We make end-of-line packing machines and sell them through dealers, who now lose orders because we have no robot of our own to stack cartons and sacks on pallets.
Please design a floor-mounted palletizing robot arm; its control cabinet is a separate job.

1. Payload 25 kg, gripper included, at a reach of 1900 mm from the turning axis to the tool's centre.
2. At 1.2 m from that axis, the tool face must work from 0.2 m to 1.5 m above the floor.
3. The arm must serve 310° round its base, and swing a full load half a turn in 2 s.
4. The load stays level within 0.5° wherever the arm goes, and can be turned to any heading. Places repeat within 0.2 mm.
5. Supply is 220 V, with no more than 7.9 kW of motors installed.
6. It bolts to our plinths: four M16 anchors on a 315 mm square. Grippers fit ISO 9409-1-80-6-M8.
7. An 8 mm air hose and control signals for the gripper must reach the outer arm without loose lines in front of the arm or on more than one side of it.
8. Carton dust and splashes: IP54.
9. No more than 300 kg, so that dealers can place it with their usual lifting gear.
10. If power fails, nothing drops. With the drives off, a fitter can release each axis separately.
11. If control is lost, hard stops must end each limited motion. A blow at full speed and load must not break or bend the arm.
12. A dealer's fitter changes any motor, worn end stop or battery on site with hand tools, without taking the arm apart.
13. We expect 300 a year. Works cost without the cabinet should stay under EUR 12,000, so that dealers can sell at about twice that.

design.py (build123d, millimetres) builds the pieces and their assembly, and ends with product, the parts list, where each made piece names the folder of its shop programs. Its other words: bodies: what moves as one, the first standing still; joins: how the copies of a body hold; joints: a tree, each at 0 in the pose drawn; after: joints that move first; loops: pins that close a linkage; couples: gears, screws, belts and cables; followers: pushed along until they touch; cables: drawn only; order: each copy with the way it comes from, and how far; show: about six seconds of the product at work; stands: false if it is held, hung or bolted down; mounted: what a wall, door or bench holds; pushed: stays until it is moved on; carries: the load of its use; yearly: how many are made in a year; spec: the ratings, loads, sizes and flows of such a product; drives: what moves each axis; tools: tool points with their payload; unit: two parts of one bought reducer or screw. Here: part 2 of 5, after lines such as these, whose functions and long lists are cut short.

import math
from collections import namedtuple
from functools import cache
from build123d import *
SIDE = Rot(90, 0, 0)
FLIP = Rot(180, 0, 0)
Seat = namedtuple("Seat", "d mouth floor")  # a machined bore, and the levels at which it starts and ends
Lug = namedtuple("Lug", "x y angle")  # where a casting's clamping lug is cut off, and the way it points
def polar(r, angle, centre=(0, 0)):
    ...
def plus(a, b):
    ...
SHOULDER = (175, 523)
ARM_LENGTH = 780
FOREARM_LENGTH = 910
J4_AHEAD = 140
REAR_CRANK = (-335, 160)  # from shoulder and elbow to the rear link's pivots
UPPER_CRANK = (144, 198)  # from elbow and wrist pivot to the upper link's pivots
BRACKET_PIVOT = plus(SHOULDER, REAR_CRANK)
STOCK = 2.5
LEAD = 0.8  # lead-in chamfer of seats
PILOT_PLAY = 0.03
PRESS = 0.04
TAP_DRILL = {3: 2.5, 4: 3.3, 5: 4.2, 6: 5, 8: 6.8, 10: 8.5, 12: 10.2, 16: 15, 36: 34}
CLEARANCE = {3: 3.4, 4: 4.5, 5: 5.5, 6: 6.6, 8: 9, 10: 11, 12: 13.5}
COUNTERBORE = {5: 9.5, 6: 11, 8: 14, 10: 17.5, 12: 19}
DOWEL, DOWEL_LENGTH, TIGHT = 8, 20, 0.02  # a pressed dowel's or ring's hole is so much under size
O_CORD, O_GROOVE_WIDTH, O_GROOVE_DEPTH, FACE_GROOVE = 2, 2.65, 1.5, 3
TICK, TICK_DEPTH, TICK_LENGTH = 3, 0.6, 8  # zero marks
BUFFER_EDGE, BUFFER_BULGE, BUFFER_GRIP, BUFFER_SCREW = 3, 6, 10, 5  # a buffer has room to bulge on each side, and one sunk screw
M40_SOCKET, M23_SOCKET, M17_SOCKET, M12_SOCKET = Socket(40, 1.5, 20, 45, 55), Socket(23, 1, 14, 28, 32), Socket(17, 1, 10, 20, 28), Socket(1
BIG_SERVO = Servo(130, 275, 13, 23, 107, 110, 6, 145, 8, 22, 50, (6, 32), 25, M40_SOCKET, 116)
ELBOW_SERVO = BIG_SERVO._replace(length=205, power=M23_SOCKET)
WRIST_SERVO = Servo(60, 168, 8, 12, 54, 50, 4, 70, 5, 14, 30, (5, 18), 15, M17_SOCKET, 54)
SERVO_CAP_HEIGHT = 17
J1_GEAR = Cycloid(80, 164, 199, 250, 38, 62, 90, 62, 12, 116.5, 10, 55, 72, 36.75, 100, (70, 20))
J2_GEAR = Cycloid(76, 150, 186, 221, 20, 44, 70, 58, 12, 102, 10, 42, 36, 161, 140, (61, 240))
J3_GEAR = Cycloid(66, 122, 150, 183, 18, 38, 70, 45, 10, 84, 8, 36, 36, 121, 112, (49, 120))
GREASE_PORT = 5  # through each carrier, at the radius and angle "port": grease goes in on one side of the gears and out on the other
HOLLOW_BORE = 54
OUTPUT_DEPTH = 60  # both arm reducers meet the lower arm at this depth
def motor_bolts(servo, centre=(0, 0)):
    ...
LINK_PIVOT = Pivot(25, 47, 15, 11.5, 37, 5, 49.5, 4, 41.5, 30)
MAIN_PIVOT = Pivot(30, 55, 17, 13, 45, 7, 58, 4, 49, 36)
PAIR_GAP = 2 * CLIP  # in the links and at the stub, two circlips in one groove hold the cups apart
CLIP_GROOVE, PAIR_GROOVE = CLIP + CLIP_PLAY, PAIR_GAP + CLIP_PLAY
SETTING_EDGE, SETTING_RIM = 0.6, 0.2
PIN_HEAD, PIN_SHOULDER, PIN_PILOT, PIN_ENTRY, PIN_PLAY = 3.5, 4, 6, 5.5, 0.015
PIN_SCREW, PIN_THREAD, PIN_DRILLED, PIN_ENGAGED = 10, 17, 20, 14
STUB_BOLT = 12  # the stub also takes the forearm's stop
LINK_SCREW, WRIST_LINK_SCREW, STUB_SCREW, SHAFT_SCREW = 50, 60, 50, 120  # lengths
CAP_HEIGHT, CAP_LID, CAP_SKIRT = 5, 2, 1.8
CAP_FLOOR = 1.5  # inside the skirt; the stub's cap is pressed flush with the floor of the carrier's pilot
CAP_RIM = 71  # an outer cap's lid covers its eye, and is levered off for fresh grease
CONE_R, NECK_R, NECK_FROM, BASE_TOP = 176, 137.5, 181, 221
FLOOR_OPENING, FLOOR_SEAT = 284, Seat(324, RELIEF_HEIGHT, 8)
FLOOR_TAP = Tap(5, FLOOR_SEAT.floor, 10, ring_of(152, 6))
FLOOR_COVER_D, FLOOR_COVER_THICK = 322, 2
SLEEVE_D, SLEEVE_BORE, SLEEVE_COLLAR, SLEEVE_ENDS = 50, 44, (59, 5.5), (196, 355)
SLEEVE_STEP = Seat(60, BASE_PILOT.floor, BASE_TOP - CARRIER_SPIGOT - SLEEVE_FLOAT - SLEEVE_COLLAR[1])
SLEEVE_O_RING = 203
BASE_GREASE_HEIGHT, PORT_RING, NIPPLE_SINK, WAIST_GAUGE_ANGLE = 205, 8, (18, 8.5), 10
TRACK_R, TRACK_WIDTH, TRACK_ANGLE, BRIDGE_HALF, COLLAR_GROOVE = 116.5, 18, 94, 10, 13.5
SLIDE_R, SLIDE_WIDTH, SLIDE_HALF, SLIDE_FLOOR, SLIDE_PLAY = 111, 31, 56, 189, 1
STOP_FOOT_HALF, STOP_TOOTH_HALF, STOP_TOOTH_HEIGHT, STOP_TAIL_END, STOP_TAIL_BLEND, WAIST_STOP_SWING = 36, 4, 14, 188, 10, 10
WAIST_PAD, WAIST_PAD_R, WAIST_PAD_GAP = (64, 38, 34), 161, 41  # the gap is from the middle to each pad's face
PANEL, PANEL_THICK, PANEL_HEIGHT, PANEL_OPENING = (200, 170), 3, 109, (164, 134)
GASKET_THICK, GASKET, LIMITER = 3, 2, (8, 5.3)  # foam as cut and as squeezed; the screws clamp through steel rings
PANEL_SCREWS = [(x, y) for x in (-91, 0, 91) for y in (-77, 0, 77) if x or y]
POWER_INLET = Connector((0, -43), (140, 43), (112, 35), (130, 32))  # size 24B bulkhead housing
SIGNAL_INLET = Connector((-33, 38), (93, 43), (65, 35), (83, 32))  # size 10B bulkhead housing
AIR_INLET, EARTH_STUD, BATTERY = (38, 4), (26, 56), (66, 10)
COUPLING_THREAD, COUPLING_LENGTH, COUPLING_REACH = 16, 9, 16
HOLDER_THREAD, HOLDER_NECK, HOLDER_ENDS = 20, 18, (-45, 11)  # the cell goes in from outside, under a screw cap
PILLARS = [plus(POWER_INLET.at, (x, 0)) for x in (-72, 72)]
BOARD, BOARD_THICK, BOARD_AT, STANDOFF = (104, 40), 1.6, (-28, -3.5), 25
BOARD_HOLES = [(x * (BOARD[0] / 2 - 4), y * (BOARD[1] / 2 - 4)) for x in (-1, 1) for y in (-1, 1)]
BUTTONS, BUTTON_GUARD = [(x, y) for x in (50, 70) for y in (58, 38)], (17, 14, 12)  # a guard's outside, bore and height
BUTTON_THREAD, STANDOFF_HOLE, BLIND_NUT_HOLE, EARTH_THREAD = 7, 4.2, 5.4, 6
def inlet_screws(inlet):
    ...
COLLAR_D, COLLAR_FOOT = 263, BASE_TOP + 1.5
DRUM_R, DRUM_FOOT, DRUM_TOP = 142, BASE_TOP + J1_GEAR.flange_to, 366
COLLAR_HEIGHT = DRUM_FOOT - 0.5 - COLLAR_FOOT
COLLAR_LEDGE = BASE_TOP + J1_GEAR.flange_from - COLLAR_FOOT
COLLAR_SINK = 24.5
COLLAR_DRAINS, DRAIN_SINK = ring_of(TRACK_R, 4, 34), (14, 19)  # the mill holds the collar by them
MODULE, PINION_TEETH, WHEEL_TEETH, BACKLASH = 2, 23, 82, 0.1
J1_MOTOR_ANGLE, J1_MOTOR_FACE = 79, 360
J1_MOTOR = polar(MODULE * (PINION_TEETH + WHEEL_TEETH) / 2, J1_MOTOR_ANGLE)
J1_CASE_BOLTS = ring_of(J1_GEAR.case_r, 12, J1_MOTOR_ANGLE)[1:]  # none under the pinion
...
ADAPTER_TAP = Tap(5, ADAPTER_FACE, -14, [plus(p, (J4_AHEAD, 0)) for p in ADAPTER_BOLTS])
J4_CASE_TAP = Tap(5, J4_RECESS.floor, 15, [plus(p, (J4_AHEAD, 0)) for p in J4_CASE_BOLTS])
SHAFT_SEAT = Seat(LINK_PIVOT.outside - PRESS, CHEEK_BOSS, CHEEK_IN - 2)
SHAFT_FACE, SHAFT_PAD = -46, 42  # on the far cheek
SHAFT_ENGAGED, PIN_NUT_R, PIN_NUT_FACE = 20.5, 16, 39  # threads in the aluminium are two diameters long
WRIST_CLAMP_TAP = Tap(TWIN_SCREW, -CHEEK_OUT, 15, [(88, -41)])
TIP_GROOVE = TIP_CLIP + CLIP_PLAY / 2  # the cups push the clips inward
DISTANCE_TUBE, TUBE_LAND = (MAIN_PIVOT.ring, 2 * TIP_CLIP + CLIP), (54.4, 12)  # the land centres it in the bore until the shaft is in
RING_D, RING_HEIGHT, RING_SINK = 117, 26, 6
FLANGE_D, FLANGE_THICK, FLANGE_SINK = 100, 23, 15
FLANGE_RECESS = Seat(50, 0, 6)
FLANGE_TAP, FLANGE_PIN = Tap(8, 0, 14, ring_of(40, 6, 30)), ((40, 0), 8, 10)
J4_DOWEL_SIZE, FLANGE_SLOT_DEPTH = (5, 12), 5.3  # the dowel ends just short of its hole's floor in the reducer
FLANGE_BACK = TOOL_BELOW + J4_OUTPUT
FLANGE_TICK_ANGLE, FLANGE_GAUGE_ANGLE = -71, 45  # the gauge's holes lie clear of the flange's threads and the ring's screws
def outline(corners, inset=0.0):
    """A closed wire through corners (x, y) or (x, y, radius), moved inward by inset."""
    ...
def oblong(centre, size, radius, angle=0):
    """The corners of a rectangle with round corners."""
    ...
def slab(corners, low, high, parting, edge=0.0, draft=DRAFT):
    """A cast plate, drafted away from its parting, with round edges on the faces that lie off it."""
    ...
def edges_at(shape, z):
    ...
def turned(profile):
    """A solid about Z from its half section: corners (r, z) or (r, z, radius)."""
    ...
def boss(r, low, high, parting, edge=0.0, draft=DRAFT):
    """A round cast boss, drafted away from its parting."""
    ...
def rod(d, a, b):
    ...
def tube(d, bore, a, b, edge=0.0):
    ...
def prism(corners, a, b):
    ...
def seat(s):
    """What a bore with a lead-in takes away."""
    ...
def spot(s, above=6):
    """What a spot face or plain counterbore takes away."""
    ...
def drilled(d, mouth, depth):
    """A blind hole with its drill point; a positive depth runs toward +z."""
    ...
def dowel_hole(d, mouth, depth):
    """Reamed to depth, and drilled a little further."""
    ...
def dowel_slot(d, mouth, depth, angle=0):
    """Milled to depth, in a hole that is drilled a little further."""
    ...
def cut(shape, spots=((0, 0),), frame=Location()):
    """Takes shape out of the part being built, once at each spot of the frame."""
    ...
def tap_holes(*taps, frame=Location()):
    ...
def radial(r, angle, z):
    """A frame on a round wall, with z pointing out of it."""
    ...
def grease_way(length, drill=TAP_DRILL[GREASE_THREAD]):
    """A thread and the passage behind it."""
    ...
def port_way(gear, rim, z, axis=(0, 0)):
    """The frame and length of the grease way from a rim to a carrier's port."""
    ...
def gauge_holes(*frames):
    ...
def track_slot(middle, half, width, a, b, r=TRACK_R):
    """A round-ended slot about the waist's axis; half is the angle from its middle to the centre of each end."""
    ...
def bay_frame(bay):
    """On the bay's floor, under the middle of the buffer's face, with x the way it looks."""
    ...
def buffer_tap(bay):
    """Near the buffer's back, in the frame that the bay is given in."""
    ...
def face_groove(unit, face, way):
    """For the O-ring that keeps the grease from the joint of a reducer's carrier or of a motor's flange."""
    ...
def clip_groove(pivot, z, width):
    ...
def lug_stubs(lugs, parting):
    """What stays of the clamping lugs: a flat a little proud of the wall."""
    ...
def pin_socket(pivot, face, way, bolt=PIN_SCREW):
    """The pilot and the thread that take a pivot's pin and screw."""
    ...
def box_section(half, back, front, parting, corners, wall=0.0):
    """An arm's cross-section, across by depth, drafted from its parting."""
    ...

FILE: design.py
def make_waist_stop():
    """Lies about the waist's axis with its tail on +x. The tail tapers by the swing, so each flank meets its pad flat."""
    thick = BASE_TOP - SLIDE_FLOOR
    flank = [(x, (WAIST_PAD_GAP - x * math.sin(math.radians(WAIST_STOP_SWING))) / math.cos(math.radians(WAIST_STOP_SWING))) for x in (SLIDE_R, STOP_TAIL_END)]
    with BuildPart() as stop:
        with BuildSketch() as plan:
            SlotArc(Edge.make_circle(SLIDE_R, Plane.XY, -STOP_FOOT_HALF, STOP_FOOT_HALF), SLIDE_WIDTH - SLIDE_PLAY)
            Polygon(*[(x, -y) for x, y in flank], *flank[::-1], align=None)
            tip, roots = plan.vertices().group_by(Axis.X)[:-3:-1]
            fillet(roots, STOP_TAIL_BLEND)
            fillet([plan.vertices().sort_by_distance(corner)[0] for corner in tip], BUFFER_EDGE)
        extrude(amount=thick)
        add(track_slot(0, STOP_TOOTH_HALF, TRACK_WIDTH - SLIDE_PLAY, thick, thick + STOP_TOOTH_HEIGHT))
    return stop.part


# ---- Turret: ductile iron, parted on the centre plane, with cores for both gear rooms and the niche
def drum():
    """The drum, with the bulge that carries the waist motor."""
    bulge = [(J1_MOTOR[0] - 72, 60), (J1_MOTOR[0] + 72, 60), (J1_MOTOR[0] + 68, J1_MOTOR[1] + 68, 26), (J1_MOTOR[0] - 68, J1_MOTOR[1] + 68, 26)]
    foot = DRUM_FOOT - STOCK - 3.5
    roof = slab(oblong((0, (foot + DRUM_TOP) / 2), (400, DRUM_TOP - foot), 0), -200, 200, 0).moved(SIDE)
    solid = ((rod(2 * DRUM_R, 270, 380) + prism(bulge, 270, 380)) & roof).solid()
    return solid.fillet(6, [e for e in solid.edges() if e.bounding_box().min.Z > DRUM_TOP - 6 and e.bounding_box().size.Y + e.bounding_box().size.Z > 1e-3])


def horn_step():
    """What the horn's end and its fillet leave open, down to the housing's face."""
    ahead = 2 * HORN_ROOT + 6
    step = prism([(0, HOUSING_FRONT, HORN_ROOT), (ahead, HOUSING_FRONT, HORN_ROOT), (2 * ahead, HOUSING_RIM[1] + 1), (2 * ahead, HORN_DEPTH + 1), (-0.8, HORN_DEPTH + 1)], -40, 25)
    return step.moved(Pos(*polar(*HORN_END)) * Rot(0, 0, HORN_END[1] - HORN_LEAN) * Location(Plane.YZ))


@cache
def turret_body():
    low = DRUM_FOOT - STOCK
    with BuildPart() as body:
        add(slab(PYLON, HOUSING_BACK + 2, WALL_FRONT, 0, edge=4).moved(SIDE))
        cut(slab(NICHE, HOUSING_BACK - 6, WALL_BACK, 0).moved(SIDE))
        add(drum())
        fillet([e for e in body.edges() if abs((e @ 0.5).Y + WALL_FRONT) < 0.01 and abs((e @ 0.5).Z - DRUM_TOP) < 4 and abs((e @ 0.5).X) < 50], 8)
        with Locations(SIDE * Pos(*SHOULDER)):
            add(boss(HOUSING_R, HOUSING_BACK, HOUSING_FRONT, 0, edge=4))
            add(boss(HOUSING_RIM[0], HOUSING_FRONT - 5, HOUSING_RIM[1], HOUSING_FRONT - 5, draft=3))
            add(slab(HORN, 0, HORN_DEPTH, 0, edge=2))
            add(horn_step(), mode=Mode.SUBTRACT)
            toe = HOUSING_R + HOUSING_BLEND + 3
            cove = turned([(HOUSING_RIM[0], WALL_FRONT - 1), (toe, WALL_FRONT - 1), (HOUSING_R + 1, WALL_FRONT + 1.5, HOUSING_BLEND), (HOUSING_RIM[0], HOUSING_FRONT + 2)])
            add(cove & slab(PYLON, WALL_FRONT - 4, HOUSING_RIM[1], 0, draft=6).moved(Pos(-SHOULDER[0], -SHOULDER[1])))
            add(boss(MOTOR_BOSS_R, J2_MOTOR_FACE - STOCK, HOUSING_BACK + 2, HOUSING_BACK + 2))
        with Locations(SIDE):
            add(slab(BRACKET_PAD, WALL_FRONT - 1, WALL_PAD + STOCK, WALL_FRONT - 1, draft=5))
            add(slab(oblong(*STOP_BLOCKS[0][:2], 5, STOP_BLOCKS[0][2]), WALL_FRONT - 2, STOP_BLOCK_DEPTH, WALL_FRONT - 2, edge=3))
            fillet(body.edges(Select.NEW), STOP_BLOCK_BLEND)
            add(slab(oblong(*STOP_BLOCKS[1][:2], 5, STOP_BLOCKS[1][2]), -15, STOP_BLOCK_DEPTH, 0, edge=3))
            add(slab(oblong(polar(13, STOP_BLOCKS[1][2] + 90, STOP_BLOCKS[1][0]), (35, 22), 4, STOP_BLOCKS[1][2]), -13, STOP_BLOCK_DEPTH - 4, 0))
            add(slab(oblong((CLAMP_AT[0], CLAMP_AT[2] - 6), CLAMP_PAD, 4), CLAMP_PAD_FACE, 0, 0))
            # Transport bars, each with two bosses
            top, waist = BAR_HEIGHT + BAR_BOSS / 2 + 1, BAR_HEIGHT + 9
            side = [(BAR_HALF, low - 1.4), (BAR_HALF, top, 5), (BAR_HALF - BAR_BOSS, top, 4), (BAR_HALF - BAR_BOSS - 3, waist, 3)]
            bar = side + [(-c[0], *c[1:]) for c in side[::-1]]
            add([slab(bar, BAR_ROOT, BAR_DEPTH, BAR_ROOT, edge=BAR_EDGE), slab(bar, FAR_BAR_DEPTH, -BAR_ROOT, -BAR_ROOT, edge=BAR_EDGE)])
            # Shelf for a user's dog, which shortens the waist's range at the base's lugs, and its rib up to the pylon
            root, tip = DOG_SHELF_ENDS
            add(slab([(root, low - 1), (tip, low - 1), (tip, 296, 5), (root, 298)], -DOG_SHELF_HALF, DOG_SHELF_HALF, 0, edge=DOG_SHELF_EDGE))
            add(slab([(root, 290), (159, 290), (168, 350), (root, 350)], -10, 10, 0, edge=3))
    return body.part


@cache
def turret_rooms():
    """The waist's gear room and the shoulder's, with their core prints."""
    waist = turned([(0, DRUM_FOOT - 60), (GEAR_ROOM_R, DRUM_FOOT - 60), (GEAR_ROOM_R, GEAR_ROOM_TOP, 4), (0, GEAR_ROOM_TOP)])
    return waist, reducer_room(J2_RECESS, J2_SEAT, J2_ROOM, J2_MOTOR_PILOT).moved(SIDE * Pos(*SHOULDER))


def reducer_room(recess, pilot, room, motor):
    """The core of a reducer's housing, with stock on its seats and a print at each end."""
    r = [s.d / 2 - STOCK for s in (recess, pilot, motor)]
    return turned([(0, motor.mouth - 30), (r[2] - 2, motor.mouth - 30), (r[2], motor.mouth), (r[2], room.floor), (room.d / 2, room.floor, 2), (room.d / 2, pilot.floor + STOCK),
                   (r[1], pilot.floor + STOCK), (r[1], recess.floor + STOCK), (r[0], recess.floor + STOCK), (r[0], recess.mouth), (r[0] - 2, recess.mouth + 30), (0, recess.mouth + 30)])


def turret_grease():
    """Each grease way's frame and length: the waist's outlet and the shoulder's inlet."""
    return [(radial(DRUM_R, DRUM_GREASE_ANGLE, DRUM_GREASE_HEIGHT), DRUM_R - GEAR_ROOM_R + 2),
            (SIDE * Pos(*SHOULDER) * radial(MOTOR_BOSS_R, J2_GREASE_ANGLE, J2_GREASE_DEPTH), MOTOR_BOSS_R - BIG_SERVO.pilot / 2 + 2)]


HOUSING_GAUGE = SIDE * Pos(*SHOULDER) * radial(HOUSING_R, 0, 0)
COLLAR_GAUGE = radial(COLLAR_D / 2, WAIST_GAUGE_ANGLE, COLLAR_SINK)


def make_turret():
    shoulder = SIDE * Pos(*SHOULDER)
    with BuildPart() as turret:
        add(turret_body())
        add(list(turret_rooms()), mode=Mode.SUBTRACT)
        # From below
        cut(rod(500, DRUM_FOOT, DRUM_FOOT - 10))
        for bore in (J1_SEAT, WHEEL_SEAT, SLEEVE_SEAL):
            cut(seat(bore))
        cut(spot(WHEEL_RELIEF, 0))
        cut(spot(SLEEVE_PASS, 0))
        tap_holes(J1_CASE_TAP, DOG_TAP, J1_MOTOR_TAP, CLAMP_TAP, WAIST_CLAMP_TAP)
        cut(rod(TAP_DRILL[J1_CASE_TAP.d], DRUM_FOOT, DRUM_TOP) + spot(DRUM_SPOT), DRUM_HOLES)
        # From above
        cut(prism(oblong(J1_MOTOR_BED_AT, J1_MOTOR_BED, J1_MOTOR_BED_R), J1_MOTOR_FACE, DRUM_TOP + 2))
        cut(seat(J1_MOTOR_PILOT), [J1_MOTOR])
        cut(face_groove(BIG_SERVO, J1_MOTOR_FACE, -1), [J1_MOTOR])
        cut(spot(PINION_WELL, 0), [J1_MOTOR])
        cut(spot(WAIST_CLAMP_SPOT), WAIST_CLAMP_TAP.spots)
        cut(rod(170, CLAMP_AT[2], CLAMP_AT[2] + 10), [CLAMP_AT[:2]])
        # From the arm's side
        cut(spot(J2_RECESS, HORN_DEPTH - J2_RECESS.mouth) + seat(J2_SEAT), frame=shoulder)
        cut(prism(oblong((-55, 460), (95, 160), 0), WALL_PAD, WALL_PAD + 5), frame=SIDE)
        cut(rod(DOWEL - TIGHT, WALL_BACK - 1, WALL_PAD), BRACKET_DOWELS, SIDE)
        tap_holes(BAR_TAP, FAR_BAR_TAP, J2_MOTOR_TAP, TURRET_EARTH, frame=SIDE)
        # From the motor's side
        cut(rod(2 * MOTOR_BOSS_R + 2, J2_MOTOR_FACE, J2_MOTOR_FACE - 5), frame=shoulder)
        cut(seat(J2_MOTOR_PILOT), frame=shoulder)
        cut(face_groove(BIG_SERVO, J2_MOTOR_FACE, 1), frame=shoulder)
        cut(rod(CLEARANCE[J2_GEAR.case_bolt], HOUSING_BACK, J2_RECESS.floor) + spot(J2_CASE_SPOT), J2_CASE_BOLTS, shoulder)
        cut(rod(CLEARANCE[BRACKET_TAP.d], WALL_BACK, WALL_PAD) + spot(WALL_SPOT), BRACKET_TAP.spots, SIDE)
        for frame, length in turret_grease():
            cut(grease_way(length), frame=frame)
        gauge_holes(HOUSING_GAUGE)
    return turret.part


def make_collar():
    with BuildPart() as collar:
        add(tube(COLLAR_D, J1_GEAR.body + 1, 0, COLLAR_HEIGHT, edge=LEAD))
        cut(seat(Seat(J1_GEAR.flange + 0.1, COLLAR_HEIGHT, COLLAR_LEDGE)))
        cut(rod(CLEARANCE[J1_GEAR.case_bolt], 0, COLLAR_LEDGE) + rod(COUNTERBORE[J1_GEAR.case_bolt], 0, COLLAR_SINK), J1_CASE_BOLTS)
        cut(rod(CLEARANCE[6], 0, COLLAR_LEDGE) + drilled(DRAIN_SINK[0], 0, DRAIN_SINK[1]), COLLAR_DRAINS)
        cut(track_slot(TRACK_ANGLE, 180 - BRIDGE_HALF, TRACK_WIDTH, 0, COLLAR_GROOVE))
        gauge_holes(COLLAR_GAUGE)
    return collar.part

# ---- Rear bracket: ductile iron
@cache
def bracket_body():
    back = WALL_PAD - STOCK
    thinning = [(-120, BRACKET_FOOT_DEPTH), (0, BRACKET_FOOT_DEPTH, 25), (70, BRACKET_BLADE_DEPTH, 150), (300, BRACKET_BLADE_DEPTH), (300, 90), (-120, 90)]
    with BuildPart() as body:
        add(slab(BRACKET, back, BRACKET_FOOT_DEPTH + 5, BRACKET_PARTING))
        cut(prism(thinning, -200, 200), frame=Pos(*BRACKET_CREASE) * Rot(0, 0, BRACKET_SLOPE + 90) * SIDE)
        fillet([e for e in body.edges() if e.bounding_box().min.Z > BRACKET_BLADE_DEPTH - 1 and e.center().Y < BRACKET_PIVOT[1] - 10
                and Face(outline(BRACKET, 2)).distance_to(Vector(*tuple(e.position_at(0.5))[:2])) > 0.5], 3)
        add(slab(BRACKET_RIB, BRACKET_BLADE_DEPTH - 3, BRACKET_FOOT_DEPTH - 1, BRACKET_BLADE_DEPTH - 3, edge=2.5, draft=3))
        with Locations(BRACKET_PIVOT):
            add(boss(EYE_R, back, INNER_FACE + STOCK, BRACKET_PARTING))
    return body.part


def make_rear_bracket():
    pilot, thread = pin_socket(LINK_PIVOT, INNER_FACE, -1)
    with BuildPart() as bracket:
        add(bracket_body())
        cut(rod(2000, WALL_PAD, WALL_PAD - 5))
        cut(rod(2 * EYE_R + 2, INNER_FACE, INNER_FACE + 5) + seat(pilot) + rod(thread.d, INNER_FACE, WALL_PAD), [BRACKET_PIVOT])
        cut(rod(DOWEL, WALL_PAD, INNER_FACE), BRACKET_DOWELS)
        cut(dowel_slot(DOWEL, WALL_PAD, BRACKET_SLOT_DEPTH, BRACKET_DOWEL_LINE), BRACKET_DOWELS[1:])
        tap_holes(BRACKET_TAP)
    return bracket.part


# ---- Links: ductile iron, pocketed on both faces
def bent_bar(link, half, start, flare=0.0):
    """The outline of a bar of that half depth along a link's bent centre line, from start off one eye to the middle."""
    slope = math.degrees(math.atan2(link.offset, link.bend))
    knee = half * math.tan(math.radians(slope / 2))
    sides = []
    for s in (1, -1):
        neck = [(*polar(s * half, slope + 90, polar(EYE_R + 17, slope)), 45)] * bool(flare)
        sides.append([polar(s * (half + flare), slope + 90, polar(start, slope)), *neck, (link.bend - s * knee, link.offset + s * half, 25 + s * half / 2)])
    return sides


@cache
def link_body(link):
    other = lambda corners: [(link.length - c[0], *c[1:]) for c in corners[::-1]]
    top, under = bent_bar(link, link.depth / 2, 10, flare=11)
    upper, lower = bent_bar(link, link.pocket / 2, EYE_R + 11)
    end = (link.length - LINK_RIB) / 2
    pocket = [(*upper[0], 5), upper[1], (end, upper[1][1], 5), (end, lower[1][1], 5), lower[1], (*lower[0], 5)]
    with BuildPart() as body:
        add(slab(top + other(top) + other(under)[::-1] + under[::-1], -LINK_WIDTH / 2, LINK_WIDTH / 2, 0, edge=2.5))
        for corners in (pocket, other(pocket)):
            cut(slab(corners, LINK_WEB / 2, LINK_WIDTH / 2 + 0.5, LINK_WIDTH / 2 + 0.5, edge=3, draft=8))
            cut(slab(corners, -LINK_WIDTH / 2 - 0.5, -LINK_WEB / 2, -LINK_WIDTH / 2 - 0.5, edge=3, draft=8))
        with Locations((0, 0), (link.length, 0)):
            add(boss(EYE_R, -EYE_WIDTH / 2 - STOCK, EYE_WIDTH / 2 + STOCK, 0))
            add(boss(EYE_CORE / 2, -EYE_WIDTH, EYE_WIDTH, 0, draft=-2), mode=Mode.SUBTRACT)
    return body.part


def link_lugs(link):
    """Four along the inner edge."""
    first = link.bend + LINK_WIDTH
    return [Lug(first + (link.length - 2 * first) * k / 3, link.offset - link.depth / 2 - 0.3, -90) for k in range(4)]


def link_piece(link):
    eyes = [(0, 0), (link.length, 0)]
    with BuildPart() as piece:
        add(link_body(link))
        add(lug_stubs(link_lugs(link), 0))
        for frame in (Location(), FLIP):
            cut(rod(2 * EYE_R + 2, EYE_WIDTH / 2, EYE_WIDTH) + seat(EYE_SEAT), eyes, frame)
        cut(clip_groove(LINK_PIVOT, 0, PAIR_GROOVE), eyes)
    return piece.part


def make_rear_link():
    return link_piece(REAR_LINK)


def make_upper_link():
    return link_piece(UPPER_LINK)


# ---- Elbow plate: ductile iron
def plate_horn():
    """A post with a step at its end, in which the buffer lies, and its rib down the front leg."""
    long, wide, deep = ELBOW_BUFFER
    back, top = -long - 0.8, -deep - 3
    step = slab([(back, -60), (long, -60), (long, 60), (2 * back, 60), (2 * back, wide / 2), (back, wide / 2, 2)], top, 0, top, edge=BUFFER_EDGE)
    post = slab(PLATE_HORN, PLATE_HORN_TIP, PLATE_PARTING, PLATE_PARTING, edge=2) - step.moved(bay_frame(ELBOW_BAY))
    ramp = prism([*PLATE_RIB_RAMP, *[(y, PLATE_PARTING) for y, _ in PLATE_RIB_RAMP[::-1]]], 0, UPPER_CRANK[0]).moved(Location(Plane.YZ))
    return [post, slab(PLATE_RIB, ELBOW_BAY.floor, PLATE_PARTING, PLATE_PARTING) & ramp]


@cache
def plate_body():
    floor = PLATE_WEB / 2
    with BuildPart() as body:
        add(slab(PLATE, PLATE_BACK, PLATE_FRONT, PLATE_PARTING, edge=2.5))
        cut(slab(PLATE_POCKET, PLATE_PARTING + floor, PLATE_FRONT + 0.5, PLATE_FRONT + 0.5, edge=3, draft=10))
        cut(slab(PLATE_BACK_POCKET, PLATE_BACK - 0.5, PLATE_PARTING - floor, PLATE_BACK - 0.5, edge=3, draft=10))
        cut(slab(PLATE_WINDOW, PLATE_BACK - 1, PLATE_FRONT + 1, PLATE_PARTING, draft=-3))
        cut(boss(PLATE_RELIEF_R, PLATE_BACK - 1, PLATE_PARTING, PLATE_BACK - 1, edge=PLATE_RELIEF_BLEND, draft=PLATE_RELIEF_SLOPE), [PLATE_RELIEF_AT])
        with Locations(REAR_CRANK, UPPER_CRANK):
            add(boss(PLATE_BOSS_R, OUTER_FACE - STOCK, PLATE_BOSS, PLATE_PARTING, edge=1.5))
        add(boss(PLATE_BOSS_R, OUTER_FACE - STOCK, PLATE_PARTING, PLATE_PARTING))
        add(plate_horn())
    return body.part


PLATE_PINS = [((0, 0), *pin_socket(MAIN_PIVOT, OUTER_FACE, 1, STUB_BOLT)), *[(at, *pin_socket(LINK_PIVOT, OUTER_FACE, 1)) for at in (REAR_CRANK, UPPER_CRANK)]]


def make_elbow_plate():
    with BuildPart() as plate:
        add(plate_body())
        add(lug_stubs(PLATE_LUGS, PLATE_PARTING))
        for at, pilot, thread in PLATE_PINS:
            cut(rod(2 * PLATE_BOSS_R + 2, OUTER_FACE, OUTER_FACE - 3), [at])
            cut(seat(pilot) + rod(thread.d, thread.mouth, thread.mouth + thread.depth) + rod(TAP_DRILL[thread.d], thread.mouth, thread.mouth + PIN_DRILLED), [at])
        tap_holes(buffer_tap(ELBOW_BAY))
    return plate.part


# ---- Lower arm: A356, cored
def arm_loft(wall=0.0):
    return Solid.make_loft([box_section(half, ARM_BACK, front, ARM_PARTING, ARM_CORNERS, wall).moved(Pos(0, y, 0) * SIDE) for y, half, front in ARM_ROWS])


def bay_outline(bay):
    long, wide, _ = bay.size
    return oblong(((bay.run - long) / 2, 0), (bay.run + long, wide + 2 * BUFFER_BULGE), BAY_CORNER)


def buffer_lug(bay):
    """What backs a buffer where it stands out of the arm, with stock on its face."""
    long, wide, deep = bay.size
    return slab(oblong(((STOCK - BUFFER_LUG) / 2 - long, 0), (BUFFER_LUG + STOCK, wide + 4), 2), -deep, 1, 1).moved(bay_frame(bay))


def hub_recess():
    """What the brow leaves open over the shoulder hub; it rounds the brow's edge."""
    front = ARM_ROWS[0][2] + 0.4
    recess = (slab(BROW, HUB_FACE, front + 1, HUB_FACE, draft=-2) + prism(oblong((0, 40), (300, 140), 0), front, front + 5)).solid()
    return recess.fillet(5, [e for e in edges_at(recess, front) if 20 < e.center().Y < 100 and abs(e.center().X) < 120])


@cache
def arm_body():
    top = ARM_LENGTH + HEAD_TOP
    crown = [(-130, 0), (130, 0), (130, 600), (72, top, HEAD_CORNER), (-72, top, HEAD_CORNER), (-130, 600)]
    with BuildPart() as body:
        add(arm_loft())
        add(slab(crown, ARM_BACK - 5, 150, ARM_PARTING), mode=Mode.INTERSECT)
        cut(slab(HEAD_STEP, HEAD_FACE, HEAD_FACE + 30, HEAD_FACE, draft=-20))
        fillet([e for e in edges_at(body.part, HEAD_FACE) if e.center().Y > ARM_LENGTH - 40], 3)
        cut(hub_recess())
        crest = prism([(BROW_PANEL_SIDE[0][0], HUB_FACE), *BROW_PANEL_SIDE, (BROW_PANEL_SIDE[-1][0], HUB_FACE)], -HUB_R, HUB_R).moved(Location(Plane.YZ))
        add(slab(BROW_PANEL, 135, 143, 135, draft=25) & crest)
        add(boss(HUB_R, OUTPUT_DEPTH - STOCK, HUB_FACE, ARM_PARTING))
        with Locations((0, ARM_LENGTH)):
            add(boss(HEAD_R, OUTPUT_DEPTH - STOCK, HEAD_DISC, ARM_PARTING, edge=2))
            add(boss(HEAD_BOSS_R, HEAD_DISC - 2, HEAD_FACE, HEAD_DISC - 2))
        for y, front in ARM_PADS:
            add(slab(oblong((0, y), ARM_PAD, 13), front - 7, front, front - 7, edge=2, draft=5))
        add([buffer_lug(bay) for bay in BUFFER_BAYS])
    return body.part


@cache
def arm_room():
    """The hollow between hub and head, and its prints through the cable entries."""
    ends = slab(oblong((0, sum(ARM_HOLLOW) / 2), (300, ARM_HOLLOW[1] - ARM_HOLLOW[0]), 0), 0, 200, 100, draft=0)
    window = ENTRY_SLOT[0] - 2 * STOCK, ENTRY_SLOT[1] - 2 * STOCK
    prints = [slab(oblong(at, window, 8, angle), ARM_BACK - 25, ARM_BACK + ARM_WALL + 3, ARM_BACK + ARM_WALL + 3) for at, angle in ARM_ENTRIES]
    fills = [boss(r, ARM_BACK, top, ARM_BACK).moved(Pos(*at)) for at, r, top in ARM_FILLS]
    return (arm_loft(ARM_WALL) & ends) - fills + prints


ARM_GREASE = [port_way(J2_GEAR, HUB_R, ARM_PARTING), port_way(J3_GEAR, HEAD_R, ARM_PARTING, (0, ARM_LENGTH))]
ARM_PORTS = [polar(*J2_GEAR.port), polar(*J3_GEAR.port, (0, ARM_LENGTH))]
ARM_GAUGES = [radial(HUB_R, 0, ARM_PARTING), Pos(0, ARM_LENGTH) * radial(HEAD_R, 180, ARM_PARTING)]


def make_lower_arm():
    elbow = [(0, ARM_LENGTH)]
    with BuildPart() as arm:
        add(arm_body())
        add(lug_stubs(ARM_LUGS, ARM_PARTING))
        cut(arm_room())
        cut(rod(2 * HUB_R + 2, OUTPUT_DEPTH, OUTPUT_DEPTH - 5))
        cut(rod(2 * HEAD_R + 2, OUTPUT_DEPTH, OUTPUT_DEPTH - 5), elbow)
        cut(seat(CARRIER_SEAT), [(0, 0), *elbow])
        cut(seat(STUB_SEAT) + seat(Seat(STUB_SEAT.d, HEAD_FACE, STUB_CLIP)) + clip_groove(MAIN_PIVOT, STUB_CLIP, PAIR_GROOVE), elbow)
        cut(face_groove(J2_GEAR, OUTPUT_DEPTH, 1))
        cut(face_groove(J3_GEAR, OUTPUT_DEPTH, 1), elbow)
        cut(spot(ARM_EARTH_SPOT) + rod(EARTH_THREAD, ARM_BACK, ARM_BACK + ARM_WALL + 1), [ARM_EARTH])
        tap_holes(HUB_TAP, HEAD_TAP)
        cut(dowel_slot(DOWEL, OUTPUT_DEPTH, DOWEL_LENGTH / 2), ARM_DOWELS)
        for (at, angle), bed in zip(ARM_ENTRIES, ENTRY_BEDS):
            cut(prism(oblong(at, ENTRY_SLOT, ENTRY_CORNER, angle), ARM_BACK, ARM_BACK + ARM_WALL + 2))
            cut(prism(oblong(*bed, STRAP_CORNER + 1), ARM_BACK - 1, ARM_ENTRY_FACE))
        cut(rod(ENTRY_SCREW, ARM_BACK, ARM_BACK + ARM_WALL + 1), ENTRY_SCREWS)
        for bay in BUFFER_BAYS:
            cut(prism(bay_outline(bay), -2 * bay.size[2], 0), frame=bay_frame(bay))
            tap_holes(buffer_tap(bay))
        cut(spot(EYE_RELIEF), [EYE_RELIEF_AT])
        cut(drilled(GREASE_PORT, OUTPUT_DEPTH, ARM_PARTING - OUTPUT_DEPTH), ARM_PORTS)
        for frame, length in ARM_GREASE:
            cut(grease_way(length, DRAIN_DRILL), frame=frame)
        gauge_holes(*ARM_GAUGES)
    return arm.part


# ---- Forearm: A356, cored
def forearm_loft(wall=0.0):
    corners = (FOREARM_CORNER, FOREARM_CORNER)
    return Solid.make_loft([box_section(deep, -wide, wide, 0, corners, wall).moved(Location(Plane.YZ.offset(x))) for x, deep, wide in FOREARM_ROWS])


@cache
def forearm_body():
    with BuildPart() as body:
        add(forearm_loft())
        add(boss(ROOT_R, J3_MOTOR_FACE - STOCK, ROOT_FRONT + STOCK, 0))
        with Locations((FOREARM_LENGTH, 0)):
            add(boss(TIP_R, -TIP_HALF, TIP_HALF, 0, edge=2))
        add(slab(ROOT_FIN, -10, 42, 0, edge=2))
        add(slab(ROOT_PAD, -25, 25, 0, edge=2))
        add(slab(oblong(*ROOT_SILL), -ROOT_SILL_HALF, ROOT_SILL_HALF, 0))
        add(slab(ROOT_STOP, 40, STOP_BLOCK_DEPTH, 40, edge=2, draft=3))
        add(slab(oblong(ELBOW_CLAMP_AT, plus(TWIN_CLAMP[1::-1], (4, 4)), 4, -ELBOW_CLAMP_TILT), ELBOW_CLAMP_FACE, ELBOW_CLAMP_FACE + 7, ELBOW_CLAMP_FACE + 7, draft=5))
        add([slab(oblong((x, top - 6), (length + 4, 12), 3), -8, 8, 0, edge=2) for x, top, length in FOREARM_PADS])
    return body.part


@cache
def forearm_rooms():
    """The beam's hollow with its three prints, and the elbow's gear room."""
    ends = prism(oblong((sum(FOREARM_HOLLOW) / 2, 0), (FOREARM_HOLLOW[1] - FOREARM_HOLLOW[0], 300), 0), -100, 100)
    prints = [boss(PORT_CORE / 2, face - 25, face + 12, face + 12).moved(Pos(x, 0)) for x, face in FOREARM_PORTS]
    return (forearm_loft(FOREARM_WALL) & ends) + prints, reducer_room(J3_RECESS, J3_SEAT, J3_ROOM, J3_MOTOR_PILOT)


FOREARM_GREASE = radial(ROOT_R - 0.4, J3_GREASE_ANGLE, J3_GREASE_DEPTH), ROOT_R - ELBOW_SERVO.pilot / 2 + 2
FOREARM_GAUGE = radial(ROOT_R, 180, 0)


def port_spot(face):
    return Seat(PORT_SPOT, face - 1, face)


def make_forearm():
    tip = [(FOREARM_LENGTH, 0)]
    with BuildPart() as forearm:
        add(forearm_body())
        add(lug_stubs(FOREARM_LUGS, 0))
        add(list(forearm_rooms()), mode=Mode.SUBTRACT)
        cut(rod(2 * ROOT_R + 1, ROOT_FRONT, ROOT_FRONT + 5))
        cut(rod(2 * ROOT_R + 1, J3_MOTOR_FACE, J3_MOTOR_FACE - 5))
        for bore in (J3_RECESS, J3_SEAT, J3_MOTOR_PILOT):
            cut(seat(bore))
        cut(rod(CLEARANCE[J3_GEAR.case_bolt], J3_MOTOR_FACE, J3_RECESS.floor) + spot(J3_CASE_SPOT), J3_CASE_BOLTS)
        cut(face_groove(ELBOW_SERVO, J3_MOTOR_FACE, 1))
        tap_holes(J3_MOTOR_TAP)
        for frame in (Location(), FLIP):
            cut(seat(TIP_SEAT) + clip_groove(MAIN_PIVOT, TIP_GROOVE, CLIP_GROOVE), tip, frame)
        for x, face in FOREARM_PORTS:
            cut(spot(port_spot(face)) + rod(PORT_D, face, face + FOREARM_WALL + 2), [(x, 0)])
        cut(rod(OUTLET_SPOT, TOOL_OUTLET_FACE - 5, TOOL_OUTLET_FACE) + rod(COUPLING_THREAD, TOOL_OUTLET_FACE, TOOL_OUTLET_FACE + 12), TOOL_OUTLETS)
        cut(rod(TWIN_SCREW, ELBOW_CLAMP_FACE, ELBOW_CLAMP_FACE + FOREARM_WALL + 7), [ELBOW_CLAMP_AT])
        cut(grease_way(FOREARM_GREASE[1]), frame=FOREARM_GREASE[0])
        gauge_holes(FOREARM_GAUGE)
        cut(prism(oblong((MARK_AT, 0), MARK_FLAT, MARK_CORNER), MARK_LEVEL, STOP_BLOCK_DEPTH))
        with BuildSketch(Plane.XY.offset(MARK_LEVEL)):
            with Locations((MARK_AT, 0)):
                SlotOverall(2 * TICK_LENGTH, TICK)
        extrude(amount=-TICK_DEPTH, mode=Mode.SUBTRACT)
    return forearm.part


# ---- Wrist frame: A356; a core between the cheeks forms the drum
@cache
def wrist_body():
    foot, upright = WRIST_DRUM_FOOT - STOCK - 1.5, Pos(J4_AHEAD, 0) * SIDE.inverse()
    rear, front = J4_AHEAD - WRIST_DRUM_R - 5, J4_AHEAD + WRIST_DRUM_R + 5
    flare = turned([(WRIST_DRUM_R - 0.5, -70), (150, -70), (150, 110), (WRIST_DRUM_R - 0.5, 0, 25)]).moved(upright)
    with BuildPart() as body:
        add(slab(NEAR_CHEEK, CHEEK_IN, CHEEK_OUT, CHEEK_IN))
        for window in (REAR_WINDOW, FRONT_WINDOW):
            cut(slab(window, CHEEK_IN - 1, CHEEK_OUT + 1, CHEEK_IN - 1, draft=-2))
        fillet(edges_at(body.part, CHEEK_OUT), 3)
        add(slab(STRUT_FOOT, CHEEK_IN - STRUT_FOOT_WIDTH, CHEEK_IN + 1, CHEEK_IN + 1))
        cut(flare & prism(oblong((J4_AHEAD + 50, 0), (100, 300), 0), 5, 100))
        add(slab(FAR_CHEEK, -CHEEK_OUT, -CHEEK_IN, -CHEEK_IN, edge=3))
        add(boss(CHEEK_BOSS_R, CHEEK_IN, CHEEK_BOSS + STOCK, CHEEK_IN))
        add(boss(CHEEK_BOSS_R, -CHEEK_BOSS, -CHEEK_IN, -CHEEK_IN, edge=2))
        add(boss(SHAFT_PAD / 2, -CHEEK_IN, SHAFT_FACE + 2, -CHEEK_IN))
        with Locations(UPPER_CRANK):
            add(boss(EYE_R, CHEEK_IN, INNER_FACE + STOCK, CHEEK_IN))
            add(boss(PIN_NUT_R, PIN_NUT_FACE, CHEEK_IN, CHEEK_IN, edge=2))
        add(slab(oblong(*ZERO_MARK, 2), CHEEK_OUT - 2, CHEEK_OUT + 4, CHEEK_OUT - 2, edge=1, draft=5))
        add(rod(2 * WRIST_DRUM_R, foot - 2, 5).moved(upright) & slab([(rear, foot), (front, foot), (front, WRIST_DRUM_RIM[1]), (rear, WRIST_DRUM_RIM[0])], -80, 80, 0))
        cut(rod(ADAPTER_BED + 3, ADAPTER_FACE + STOCK, 5), frame=upright)
    return body.part


def make_wrist_frame():
    upright = SIDE.inverse()
    with BuildPart() as frame:
        add(wrist_body())
        cut(rod(2 * CHEEK_BOSS_R + 2, CHEEK_BOSS, CHEEK_BOSS + 5) + seat(SHAFT_SEAT))
        cut(rod(SHAFT_PAD + 2, SHAFT_FACE, SHAFT_FACE + 5) + seat(pin_socket(MAIN_PIVOT, SHAFT_FACE, -1)[0]) + rod(PIN_SCREW, SHAFT_FACE, -CHEEK_BOSS - 1))
        cut(rod(2 * EYE_R + 2, INNER_FACE, INNER_FACE + 5) + seat(pin_socket(LINK_PIVOT, INNER_FACE, -1)[0]) + rod(PIN_SCREW, INNER_FACE, PIN_NUT_FACE - 1), [UPPER_CRANK])
        cut(rod(2 * WRIST_DRUM_R + 2, WRIST_DRUM_FOOT, WRIST_DRUM_FOOT - 6) + rod(ADAPTER_BED, ADAPTER_FACE, ADAPTER_FACE + STOCK + 1), [(J4_AHEAD, 0)], upright)
        for bore in (J4_RECESS, J4_SEAT, ADAPTER_SEAT):
            cut(seat(bore), [(J4_AHEAD, 0)], upright)
        tap_holes(J4_CASE_TAP, ADAPTER_TAP, frame=upright)
        tap_holes(WRIST_CLAMP_TAP)
    return frame.part


# ---- Turned pieces; each is given by its outside and its bore as corners (r, z), from z = 0 upward
def lathe_piece(outside, bore):
    with BuildPart() as piece:
        with BuildSketch(Plane.XZ) as section:
            Polygon(*[corner[:2] for corner in (*outside, *bore[::-1])], align=None)
            for r, z, radius in (corner for corner in outside if len(corner) > 2):
                fillet(section.vertices().sort_by_distance((r, z, 0))[0], radius)
        revolve(axis=Axis.Z)
    return piece.part


def pin_profile(steps, screw_seat, bolt=PIN_SCREW):
    """A hollow pin from its steps (diameter, top); its screw bears at screw_seat."""
    outside, low = [(steps[0][0] / 2 - LEAD, 0)], LEAD
    for d, top in steps:
        outside += [(d / 2, low), (d / 2, top)]
        low = top
    r, top = outside.pop()
    hole, sink = CLEARANCE[bolt] / 2, COUNTERBORE[bolt] / 2
    return outside + [(r, top - 0.5), (r - 0.5, top)], [(hole, 0), (hole, screw_seat), (sink, screw_seat), (sink, top)]


def pin_shank(pivot):
    return PIN_ENTRY + pivot.spacer + 2 * pivot.width + PAIR_GAP

def headed_pin(pivot, bolt, length):
    return pin_profile([(pivot.bore - PIN_PLAY, pin_shank(pivot)), (pivot.bore + 2 * PIN_SHOULDER, pin_shank(pivot) + PIN_HEAD)], length - PIN_ENGAGED - PIN_PILOT + PIN_ENTRY, bolt)


def spacer_profile(pivot):
    r, bore, length = pivot.collar / 2, pivot.bore / 2 + 0.05, pivot.spacer
    return [(r - 0.5, 0), (r, 0.5), (r, length - 0.5), (r - 0.5, length)], [(bore, 0), (bore, length)]


def led_bore(pivot, length):
    """A bore for a pin, with a lead-in at each end."""
    r = pivot.bore / 2 + 0.05
    return [(r + SETTING_EDGE, 0), (r, SETTING_EDGE), (r, length - SETTING_EDGE), (r + SETTING_EDGE, length)]


def setting_profile(pivot):
    r = pivot.ring / 2
    return [(r - SETTING_RIM, 0), (r, SETTING_RIM), (r, PAIR_GAP - SETTING_RIM), (r - SETTING_RIM, PAIR_GAP)], led_bore(pivot, PAIR_GAP)


def distance_profile():
    (d, length), land, step = DISTANCE_TUBE, TUBE_LAND[0] / 2, (DISTANCE_TUBE[1] - TUBE_LAND[1]) / 2
    half = [(d / 2 - 0.5, 0), (d / 2, 0.5), (d / 2, step), (land - LEAD, step), (land, step + LEAD)]
    return half + [(r, length - z) for r, z in half[::-1]], led_bore(MAIN_PIVOT, length)


def cap_profile(pivot, rim=None):
    """With a rim, the lid lies on the eye's face, and the skirt reaches as far in as a seal does."""
    r, top = (pivot.outside + PRESS) / 2, CAP_LID + pivot.seal if rim else CAP_HEIGHT
    lid = [(rim / 2, 0), (rim / 2, CAP_LID - LEAD), (rim / 2 - LEAD, CAP_LID), (r, CAP_LID)] if rim else [(r, 0)]
    return [(0, 0), *lid, (r, top - 0.5), (r - 0.5, top)], [(0, CAP_FLOOR), (r - CAP_SKIRT, CAP_FLOOR), (r - CAP_SKIRT, top)]


SHAFT_FOOT = SHAFT_FACE - PIN_ENTRY
LINK_PIN = headed_pin(LINK_PIVOT, PIN_SCREW, LINK_SCREW)
ELBOW_STUB = headed_pin(MAIN_PIVOT, STUB_BOLT, STUB_SCREW)
WRIST_SHAFT = pin_profile([(MAIN_PIVOT.bore - PIN_PLAY, -SHAFT_FACE - MAIN_PIVOT.spacer - SHAFT_FOOT), (MAIN_PIVOT.collar, -SHAFT_FACE - SHAFT_FOOT),
                           (SHAFT_SEAT.d - PILOT_PLAY, CHEEK_BOSS - CAP_HEIGHT - SHAFT_FOOT)], SHAFT_SCREW - SHAFT_ENGAGED - PIN_PILOT + PIN_ENTRY)


def make_link_pin():
    return lathe_piece(*LINK_PIN)


def make_elbow_stub():
    return lathe_piece(*ELBOW_STUB)


def make_wrist_shaft():
    return lathe_piece(*WRIST_SHAFT)


def make_link_spacer():
    return lathe_piece(*spacer_profile(LINK_PIVOT))


def make_main_spacer():
    return lathe_piece(*spacer_profile(MAIN_PIVOT))


def make_link_setting_ring():
    return lathe_piece(*setting_profile(LINK_PIVOT))


def make_stub_setting_ring():
    return lathe_piece(*setting_profile(MAIN_PIVOT))


def make_distance_tube():
    return lathe_piece(*distance_profile())


def make_pivot_cap():
    return lathe_piece(*cap_profile(LINK_PIVOT, CAP_RIM))


def make_stub_cap():
    return lathe_piece(*cap_profile(MAIN_PIVOT))


def o_groove(d, z):
    return tube(d + 2, d - 2 * O_GROOVE_DEPTH, z - O_GROOVE_WIDTH / 2, z + O_GROOVE_WIDTH / 2)


def sleeve_profile():
    r, bore, length = (SLEEVE_D - PILOT_PLAY) / 2, SLEEVE_BORE / 2, SLEEVE_ENDS[1] - SLEEVE_ENDS[0]
    foot = SLEEVE_STEP.floor - SLEEVE_ENDS[0]
    collar = [(r, foot), (SLEEVE_COLLAR[0] / 2, foot), (SLEEVE_COLLAR[0] / 2, foot + SLEEVE_COLLAR[1]), (r, foot + SLEEVE_COLLAR[1])]
    return ([(r - LEAD, 0), (r, LEAD), *collar, (r, length - 3), (r - 1, length)],
            [(bore + LEAD, 0), (bore, LEAD), (bore, length - LEAD), (bore + LEAD, length)])


def make_cable_sleeve():
    with BuildPart() as sleeve:
        add(lathe_piece(*sleeve_profile()))
        cut(o_groove(SLEEVE_D, SLEEVE_O_RING - SLEEVE_ENDS[0]))
    return sleeve.part


def tooth_gaps(teeth, width):
    """The gaps of an involute spur gear at 20 degrees, with a tooth on +x."""
    pitch_r = MODULE * teeth / 2
    base_r, root_r, tip_r = pitch_r * math.cos(math.radians(20)), pitch_r - 1.25 * MODULE, pitch_r + MODULE + 0.3
    roll = lambda r: math.sqrt(max(r * r / base_r ** 2 - 1, 0))
    involute = lambda r: math.degrees(roll(r) - math.atan(roll(r)))
    half_gap = lambda r: 90 / teeth + math.degrees(BACKLASH / 2 / pitch_r) + involute(r) - involute(pitch_r)
    start = root_r + 0.35 * MODULE
    flank = [polar(r, half_gap(r)) for r in (start + (tip_r - start) * k / 4 for k in range(5))]
    heel = polar(root_r, half_gap(start) - math.degrees(0.22 * MODULE / root_r))
    other = lambda points: [(x, -y) for x, y in points]
    gap = Wire([Edge.make_spline([Vector(*p) for p in flank]), Edge.make_spline([Vector(*p) for p in other(flank)]),
                *Wire.make_polygon([flank[0], heel, *other([heel, flank[0]])], close=False).edges(), Edge.make_line(flank[-1], other(flank)[-1])])
    cutter = Solid.extrude(Face(gap).moved(Pos(0, 0, -1)), (0, 0, width + 2))
    return [cutter.moved(Rot(0, 0, (k + 0.5) * 360 / teeth)) for k in range(teeth)]


def keyway_top(servo):
    """DIN 6885: from the axis to the floor of the hub's keyway."""
    return servo.shaft / 2 + servo.key[0] / 2 - 0.2


def keyway(servo, a, b):
    return prism(oblong((keyway_top(servo) / 2, 0), (keyway_top(servo), servo.key[0]), 0), a, b)


def pinion_profile():
    tip, hub, bore = MODULE * (PINION_TEETH + 2) / 2, PINION_HUB / 2, BIG_SERVO.shaft / 2
    return ([(tip - LEAD, 0), (tip, LEAD), (tip, PINION_WIDTH - LEAD), (tip - LEAD, PINION_WIDTH), (hub, PINION_WIDTH, HUB_FILLET), (hub, PINION_LENGTH - LEAD), (hub - LEAD, PINION_LENGTH)],
            [(bore, 0), (bore, PINION_LENGTH - 0.5), (bore + 0.5, PINION_LENGTH)])


def make_pinion():
    with BuildPart() as pinion:
        add(lathe_piece(*pinion_profile()))
        add(tooth_gaps(PINION_TEETH, PINION_WIDTH), mode=Mode.SUBTRACT)
        cut(keyway(BIG_SERVO, 0, PINION_LENGTH))
    return pinion.part


def washer_profile():
    r, hole, thick = PINION_WASHER[0] / 2, CLEARANCE[BIG_SERVO.bolt] / 2, PINION_WASHER[1]
    return [(r, 0), (r, thick - 0.5), (r - 0.5, thick)], [(hole, 0), (hole, thick)]


def make_pinion_washer():
    return lathe_piece(*washer_profile())


def wheel_profile():
    tip, bore, journal = MODULE * (WHEEL_TEETH + 2) / 2, HOLLOW_BORE / 2, (WHEEL_BEARING[0] + WHEEL_GRIP) / 2
    shoulder = WHEEL_WIDTH + WHEEL_SHOULDER[1]
    top, pilot = shoulder + WHEEL_BEARING[2], WHEEL_PILOT[0] / 2
    return ([(tip - LEAD, 0), (tip, LEAD), (tip, WHEEL_WIDTH - LEAD), (tip - LEAD, WHEEL_WIDTH), (WHEEL_SHOULDER[0] / 2, WHEEL_WIDTH, HUB_FILLET),
             (WHEEL_SHOULDER[0] / 2, shoulder), (journal, shoulder), (journal, top - LEAD), (journal - LEAD, top)],
            [(pilot + 0.5, 0), (pilot, 0.5), (pilot, WHEEL_PILOT[1] + 0.5), (bore, WHEEL_PILOT[1] + 0.5), (bore, top)])


def make_centre_gear():
    with BuildPart() as wheel:
        add(lathe_piece(*wheel_profile()))
        add(tooth_gaps(WHEEL_TEETH, WHEEL_WIDTH), mode=Mode.SUBTRACT)
        cut(rod(CLEARANCE[6], 0, WHEEL_WIDTH) + rod(COUNTERBORE[6], WHEEL_WIDTH - WHEEL_SINK, WHEEL_WIDTH), WHEEL_BOLTS)
        cut(rod(CLEARANCE[6], 0, WHEEL_WIDTH), WHEEL_VENTS)
    return wheel.part


def ring_profile():
    r, bore = RING_D / 2, J4_BODY[0] / 2
    return ([(r - 0.5, 0), (r, 0.5), (r, RING_HEIGHT - 0.5), (r - 0.5, RING_HEIGHT)], [(bore, 0), (bore, RING_HEIGHT - LEAD), (bore + LEAD, RING_HEIGHT)])


RING_GAUGE, FLANGE_GAUGE = radial(RING_D / 2, FLANGE_GAUGE_ANGLE, RING_HEIGHT / 2), radial(FLANGE_D / 2, FLANGE_GAUGE_ANGLE, FLANGE_THICK / 2)


def make_wrist_ring():
    with BuildPart() as ring:
        add(lathe_piece(*ring_profile()))
        cut(rod(CLEARANCE[5], 0, RING_HEIGHT) + rod(COUNTERBORE[5], 0, RING_SINK), J4_CASE_BOLTS)
        gauge_holes(RING_GAUGE)
    return ring.part


def adapter_profile():
    """z = 0 is the face that lies on the wrist frame."""
    r, spigot, bore, foot = ADAPTER_D / 2, (ADAPTER_SPIGOT[0] - PILOT_PLAY) / 2, WRIST_SERVO.pilot / 2, -ADAPTER_SPIGOT[1]
    return ([(spigot - LEAD, foot), (spigot, foot + LEAD), (spigot, 0), (r, 0), (r, ADAPTER_THICK - 0.5), (r - 0.5, ADAPTER_THICK)],
            [(bore, foot), (bore, ADAPTER_THICK - ADAPTER_LEAD), (bore + ADAPTER_LEAD, ADAPTER_THICK)])


def make_wrist_adapter():
    with BuildPart() as adapter:
        add(lathe_piece(*adapter_profile()))
        cut(o_groove(ADAPTER_SPIGOT[0], ADAPTER_O_RING))
        cut(face_groove(WRIST_SERVO, ADAPTER_THICK, -1))
        cut(rod(CLEARANCE[ADAPTER_TAP.d], 0, ADAPTER_THICK), ADAPTER_BOLTS)
        cut(rod(WRIST_SERVO.bolt, 0, ADAPTER_THICK), motor_bolts(WRIST_SERVO))
    return adapter.part


def flange_profile():
    r, hub, pilot, top = FLANGE_D / 2, J4_HUB / 2, (J4_PILOT[0] - PILOT_PLAY) / 2, FLANGE_BACK + J4_PILOT[1]
    recess = FLANGE_RECESS.d / 2
    return ([(r - LEAD, 0), (r, LEAD), (r, FLANGE_THICK - 0.5), (r - 0.5, FLANGE_THICK), (hub, FLANGE_THICK), (hub, FLANGE_BACK - 0.5), (hub - 0.5, FLANGE_BACK),
             (pilot, FLANGE_BACK), (pilot, top - LEAD), (pilot - LEAD, top), (0, top)], [(recess + LEAD, 0), (recess, LEAD), (recess, FLANGE_RECESS.floor), (0, FLANGE_RECESS.floor)])


def make_tool_flange():
    with BuildPart() as flange:
        add(lathe_piece(*flange_profile()))
        cut(rod(CLEARANCE[6], 0, FLANGE_BACK) + rod(COUNTERBORE[6], 0, FLANGE_SINK), J4_OUTPUT_BOLTS)
        tap_holes(FLANGE_TAP)
        cut(dowel_hole(FLANGE_PIN[1], 0, FLANGE_PIN[2]), [FLANGE_PIN[0]])
        cut(dowel_slot(J4_DOWEL_SIZE[0], FLANGE_BACK, -FLANGE_SLOT_DEPTH), [J4_DOWEL])
        gauge_holes(FLANGE_GAUGE)
        cut(rod(TICK, FLANGE_THICK - TICK_LENGTH, FLANGE_THICK), [polar((FLANGE_D + TICK) / 2 - TICK_DEPTH, FLANGE_TICK_ANGLE)])
    return flange.part


# ---- Sheet pieces and the board
PANEL_CORNER, CUTOUT_CORNER = 8, 2
STANDOFFS, INLET_NUTS = [plus(BOARD_AT, p) for p in BOARD_HOLES], inlet_screws(POWER_INLET) + inlet_screws(SIGNAL_INLET)
PANEL_HOLES = [(CLEARANCE[5], PANEL_SCREWS), (BUTTON_THREAD + 0.2, BUTTONS), (COUPLING_THREAD + 0.3, [AIR_INLET]), (HOLDER_THREAD + 0.3, [BATTERY])]
# For clinched fasteners, all blind, so that no thread passes a gasket
PANEL_SEATS = [(STANDOFF_HOLE, STANDOFFS), (BLIND_NUT_HOLE, INLET_NUTS), (EARTH_THREAD, [EARTH_STUD]), (5, PILLARS)]
STRAP_SEAT = Pos(STRAP_HEEL - STRAP_THICK, 0, STRAP_CLAMP) * Rot(0, -90, 0)  # of the clamp, on the harness bracket's leg


def make_connector_plate():
    with BuildPart() as plate:
        with BuildSketch():
            RectangleRounded(*PANEL, PANEL_CORNER)
            for inlet in (POWER_INLET, SIGNAL_INLET):
                with Locations(inlet.at):
                    RectangleRounded(*inlet.cutout, CUTOUT_CORNER, mode=Mode.SUBTRACT)
            for d, spots in PANEL_HOLES + PANEL_SEATS:
                with Locations(*spots):
                    Circle(d / 2, mode=Mode.SUBTRACT)
        extrude(amount=PANEL_THICK)
    return plate.part


def make_plate_gasket():
    with BuildPart() as gasket:
        with BuildSketch():
            RectangleRounded(*PANEL, PANEL_CORNER)
            RectangleRounded(*PANEL_OPENING, PANEL_CORNER, mode=Mode.SUBTRACT)
            with Locations(*PANEL_SCREWS):
                Circle(LIMITER[0] / 2, mode=Mode.SUBTRACT)
        extrude(amount=GASKET_THICK)
    return gasket.part


def make_floor_cover():
    with BuildPart() as cover:
        with BuildSketch():
            Circle(FLOOR_COVER_D / 2)
            with Locations(*FLOOR_TAP.spots):
                Circle(CLEARANCE[FLOOR_TAP.d] / 2, mode=Mode.SUBTRACT)
        extrude(amount=FLOOR_COVER_THICK)
    return cover.part


def make_floor_gasket():
    with BuildPart() as gasket:
        with BuildSketch():
            Circle(FLOOR_COVER_D / 2)
            Circle(FLOOR_OPENING / 2, mode=Mode.SUBTRACT)
            with Locations(*FLOOR_TAP.spots):
                Circle(LIMITER[0] / 2, mode=Mode.SUBTRACT)
        extrude(amount=GASKET_THICK)
    return gasket.part


def make_harness_bracket():
    """Its foot lies on z = 0 round the entry's slot, and its leg stands up at +x."""
    inside = STRAP_HEEL - STRAP_THICK
    section = [(-STRAP_TOE, 0), (STRAP_HEEL, 0, STRAP_BEND + STRAP_THICK), (STRAP_HEEL, STRAP_REACH), (inside, STRAP_REACH), (inside, STRAP_THICK, STRAP_BEND), (-STRAP_TOE, STRAP_THICK)]
    with BuildPart() as bracket:
        add(prism(section, -STRAP_WIDTH / 2, STRAP_WIDTH / 2).moved(SIDE))
        fillet(bracket.edges().filter_by(Axis.Z).group_by(Axis.X)[0] + bracket.edges().filter_by(Axis.X).group_by(Axis.Z)[-1], STRAP_CORNER)
        cut(prism(oblong((0, 0), ENTRY_SLOT, ENTRY_CORNER, 90), 0, STRAP_THICK))
        cut(rod(CLEARANCE[ENTRY_SCREW], 0, STRAP_THICK), [hole[::-1] for hole in ENTRY_HOLES])
        cut(rod(CLAMP_TAP.d, -STRAP_THICK, 0), CLAMP_HOLES, STRAP_SEAT)
    return bracket.part


def make_brake_board():
    with BuildPart() as board:
        with BuildSketch():
            Rectangle(*BOARD)
            with Locations(*BOARD_HOLES):
                Circle(1.6, mode=Mode.SUBTRACT)
        extrude(amount=BOARD_THICK)
    return board.part


# ---- Bought servo motors: z = 0 is the flange's face, and the shaft points to +z
def servo_rooms(servo):
    """The bore, a bearing's outside and width, and the levels at which the windings' room and the brake's begin and end."""
    big = servo.frame > 100
    width, brake = (15, 42) if big else (9, 32)
    brake_end = 28 - servo.length
    return 0.77 * servo.frame, 2 * servo.journal + 2, width, (-4 - width, brake_end + brake + width + 4), (brake_end + brake, brake_end)


def servo_sockets(servo):
    """The power socket with its frame, and the encoder's."""
    big = servo.frame > 100
    return [(servo.power, radial(servo.frame / 2, 90, (80 if big else 50) - servo.length)),
            (M12_SOCKET, radial(servo.cap / 2, 0 if big else 90, SERVO_CAP_HEIGHT / 2 - servo.length))]


def make_servo_case(servo):
    bore, bearing, width, windings, brake = servo_rooms(servo)
    half, notch, cap = servo.frame / 2, servo.frame / 2 - servo.notch, SERVO_CAP_HEIGHT - servo.length
    quarters = lambda corners: [(*tuple(Vector(c[0], c[1]).rotate(Axis.Z, 90 * k))[:2], *c[2:]) for k in range(4) for c in corners]
    with BuildPart() as case:
        add(prism(quarters([(half, half * 0.78), (half * 0.78, half)]), -servo.plate, 0))
        add(prism(quarters([(half, notch, 2), (notch - 3, notch - 3, servo.notch / 3), (notch, half, 2)]), cap, -servo.plate))
        add(tube(servo.cap, 1, -servo.length, cap + 2, edge=1) + rod(4, -servo.length, cap))
        add(turned([(0, 0), ((servo.pilot - PILOT_PLAY) / 2, 0), ((servo.pilot - PILOT_PLAY) / 2, servo.spigot - 0.3), (servo.pilot / 2 - 0.3, servo.spigot), (0, servo.spigot)]))
        add([rod(socket.d, -1, socket.length).moved(frame) for socket, frame in servo_sockets(servo)])
        cut(turned([(0, servo.spigot), (servo.journal / 2 + 0.1, servo.spigot), (servo.journal / 2 + 0.1, -4), (bearing / 2, -4), (bearing / 2, windings[0]), (bore / 2, windings[0]),
                    (bore / 2, windings[1]), (bearing / 2, windings[1]), (bearing / 2, windings[1] - width), (bearing / 2 - 3, windings[1] - width), (bearing / 2 - 3, brake[0]),
                    (bore / 2, brake[0]), (bore / 2, brake[1]), (bore / 2 - 4, brake[1]), (bore / 2 - 4, 4 - servo.length), (0, 4 - servo.length)]))
        cut(rod(servo.journal + 15, servo.spigot - 1, servo.spigot))  # the shaft's shoulder stands proud of the seal
        cut(rod(CLEARANCE[servo.bolt], -servo.plate, 0), motor_bolts(servo))
    return case.part


def key_middle(servo):
    return (servo.spigot + servo.shaft_length) / 2


def make_key(servo, under=0):
    """Lies in its motor's frame."""
    width, length = servo.key
    with BuildPart() as key:
        with BuildSketch(Plane.YZ.offset(servo.shaft / 2 - width / 2 - 0.5)):
            with Locations((0, key_middle(servo))):
                SlotOverall(length, width - under, rotation=90)
        extrude(amount=width)
    return key.part
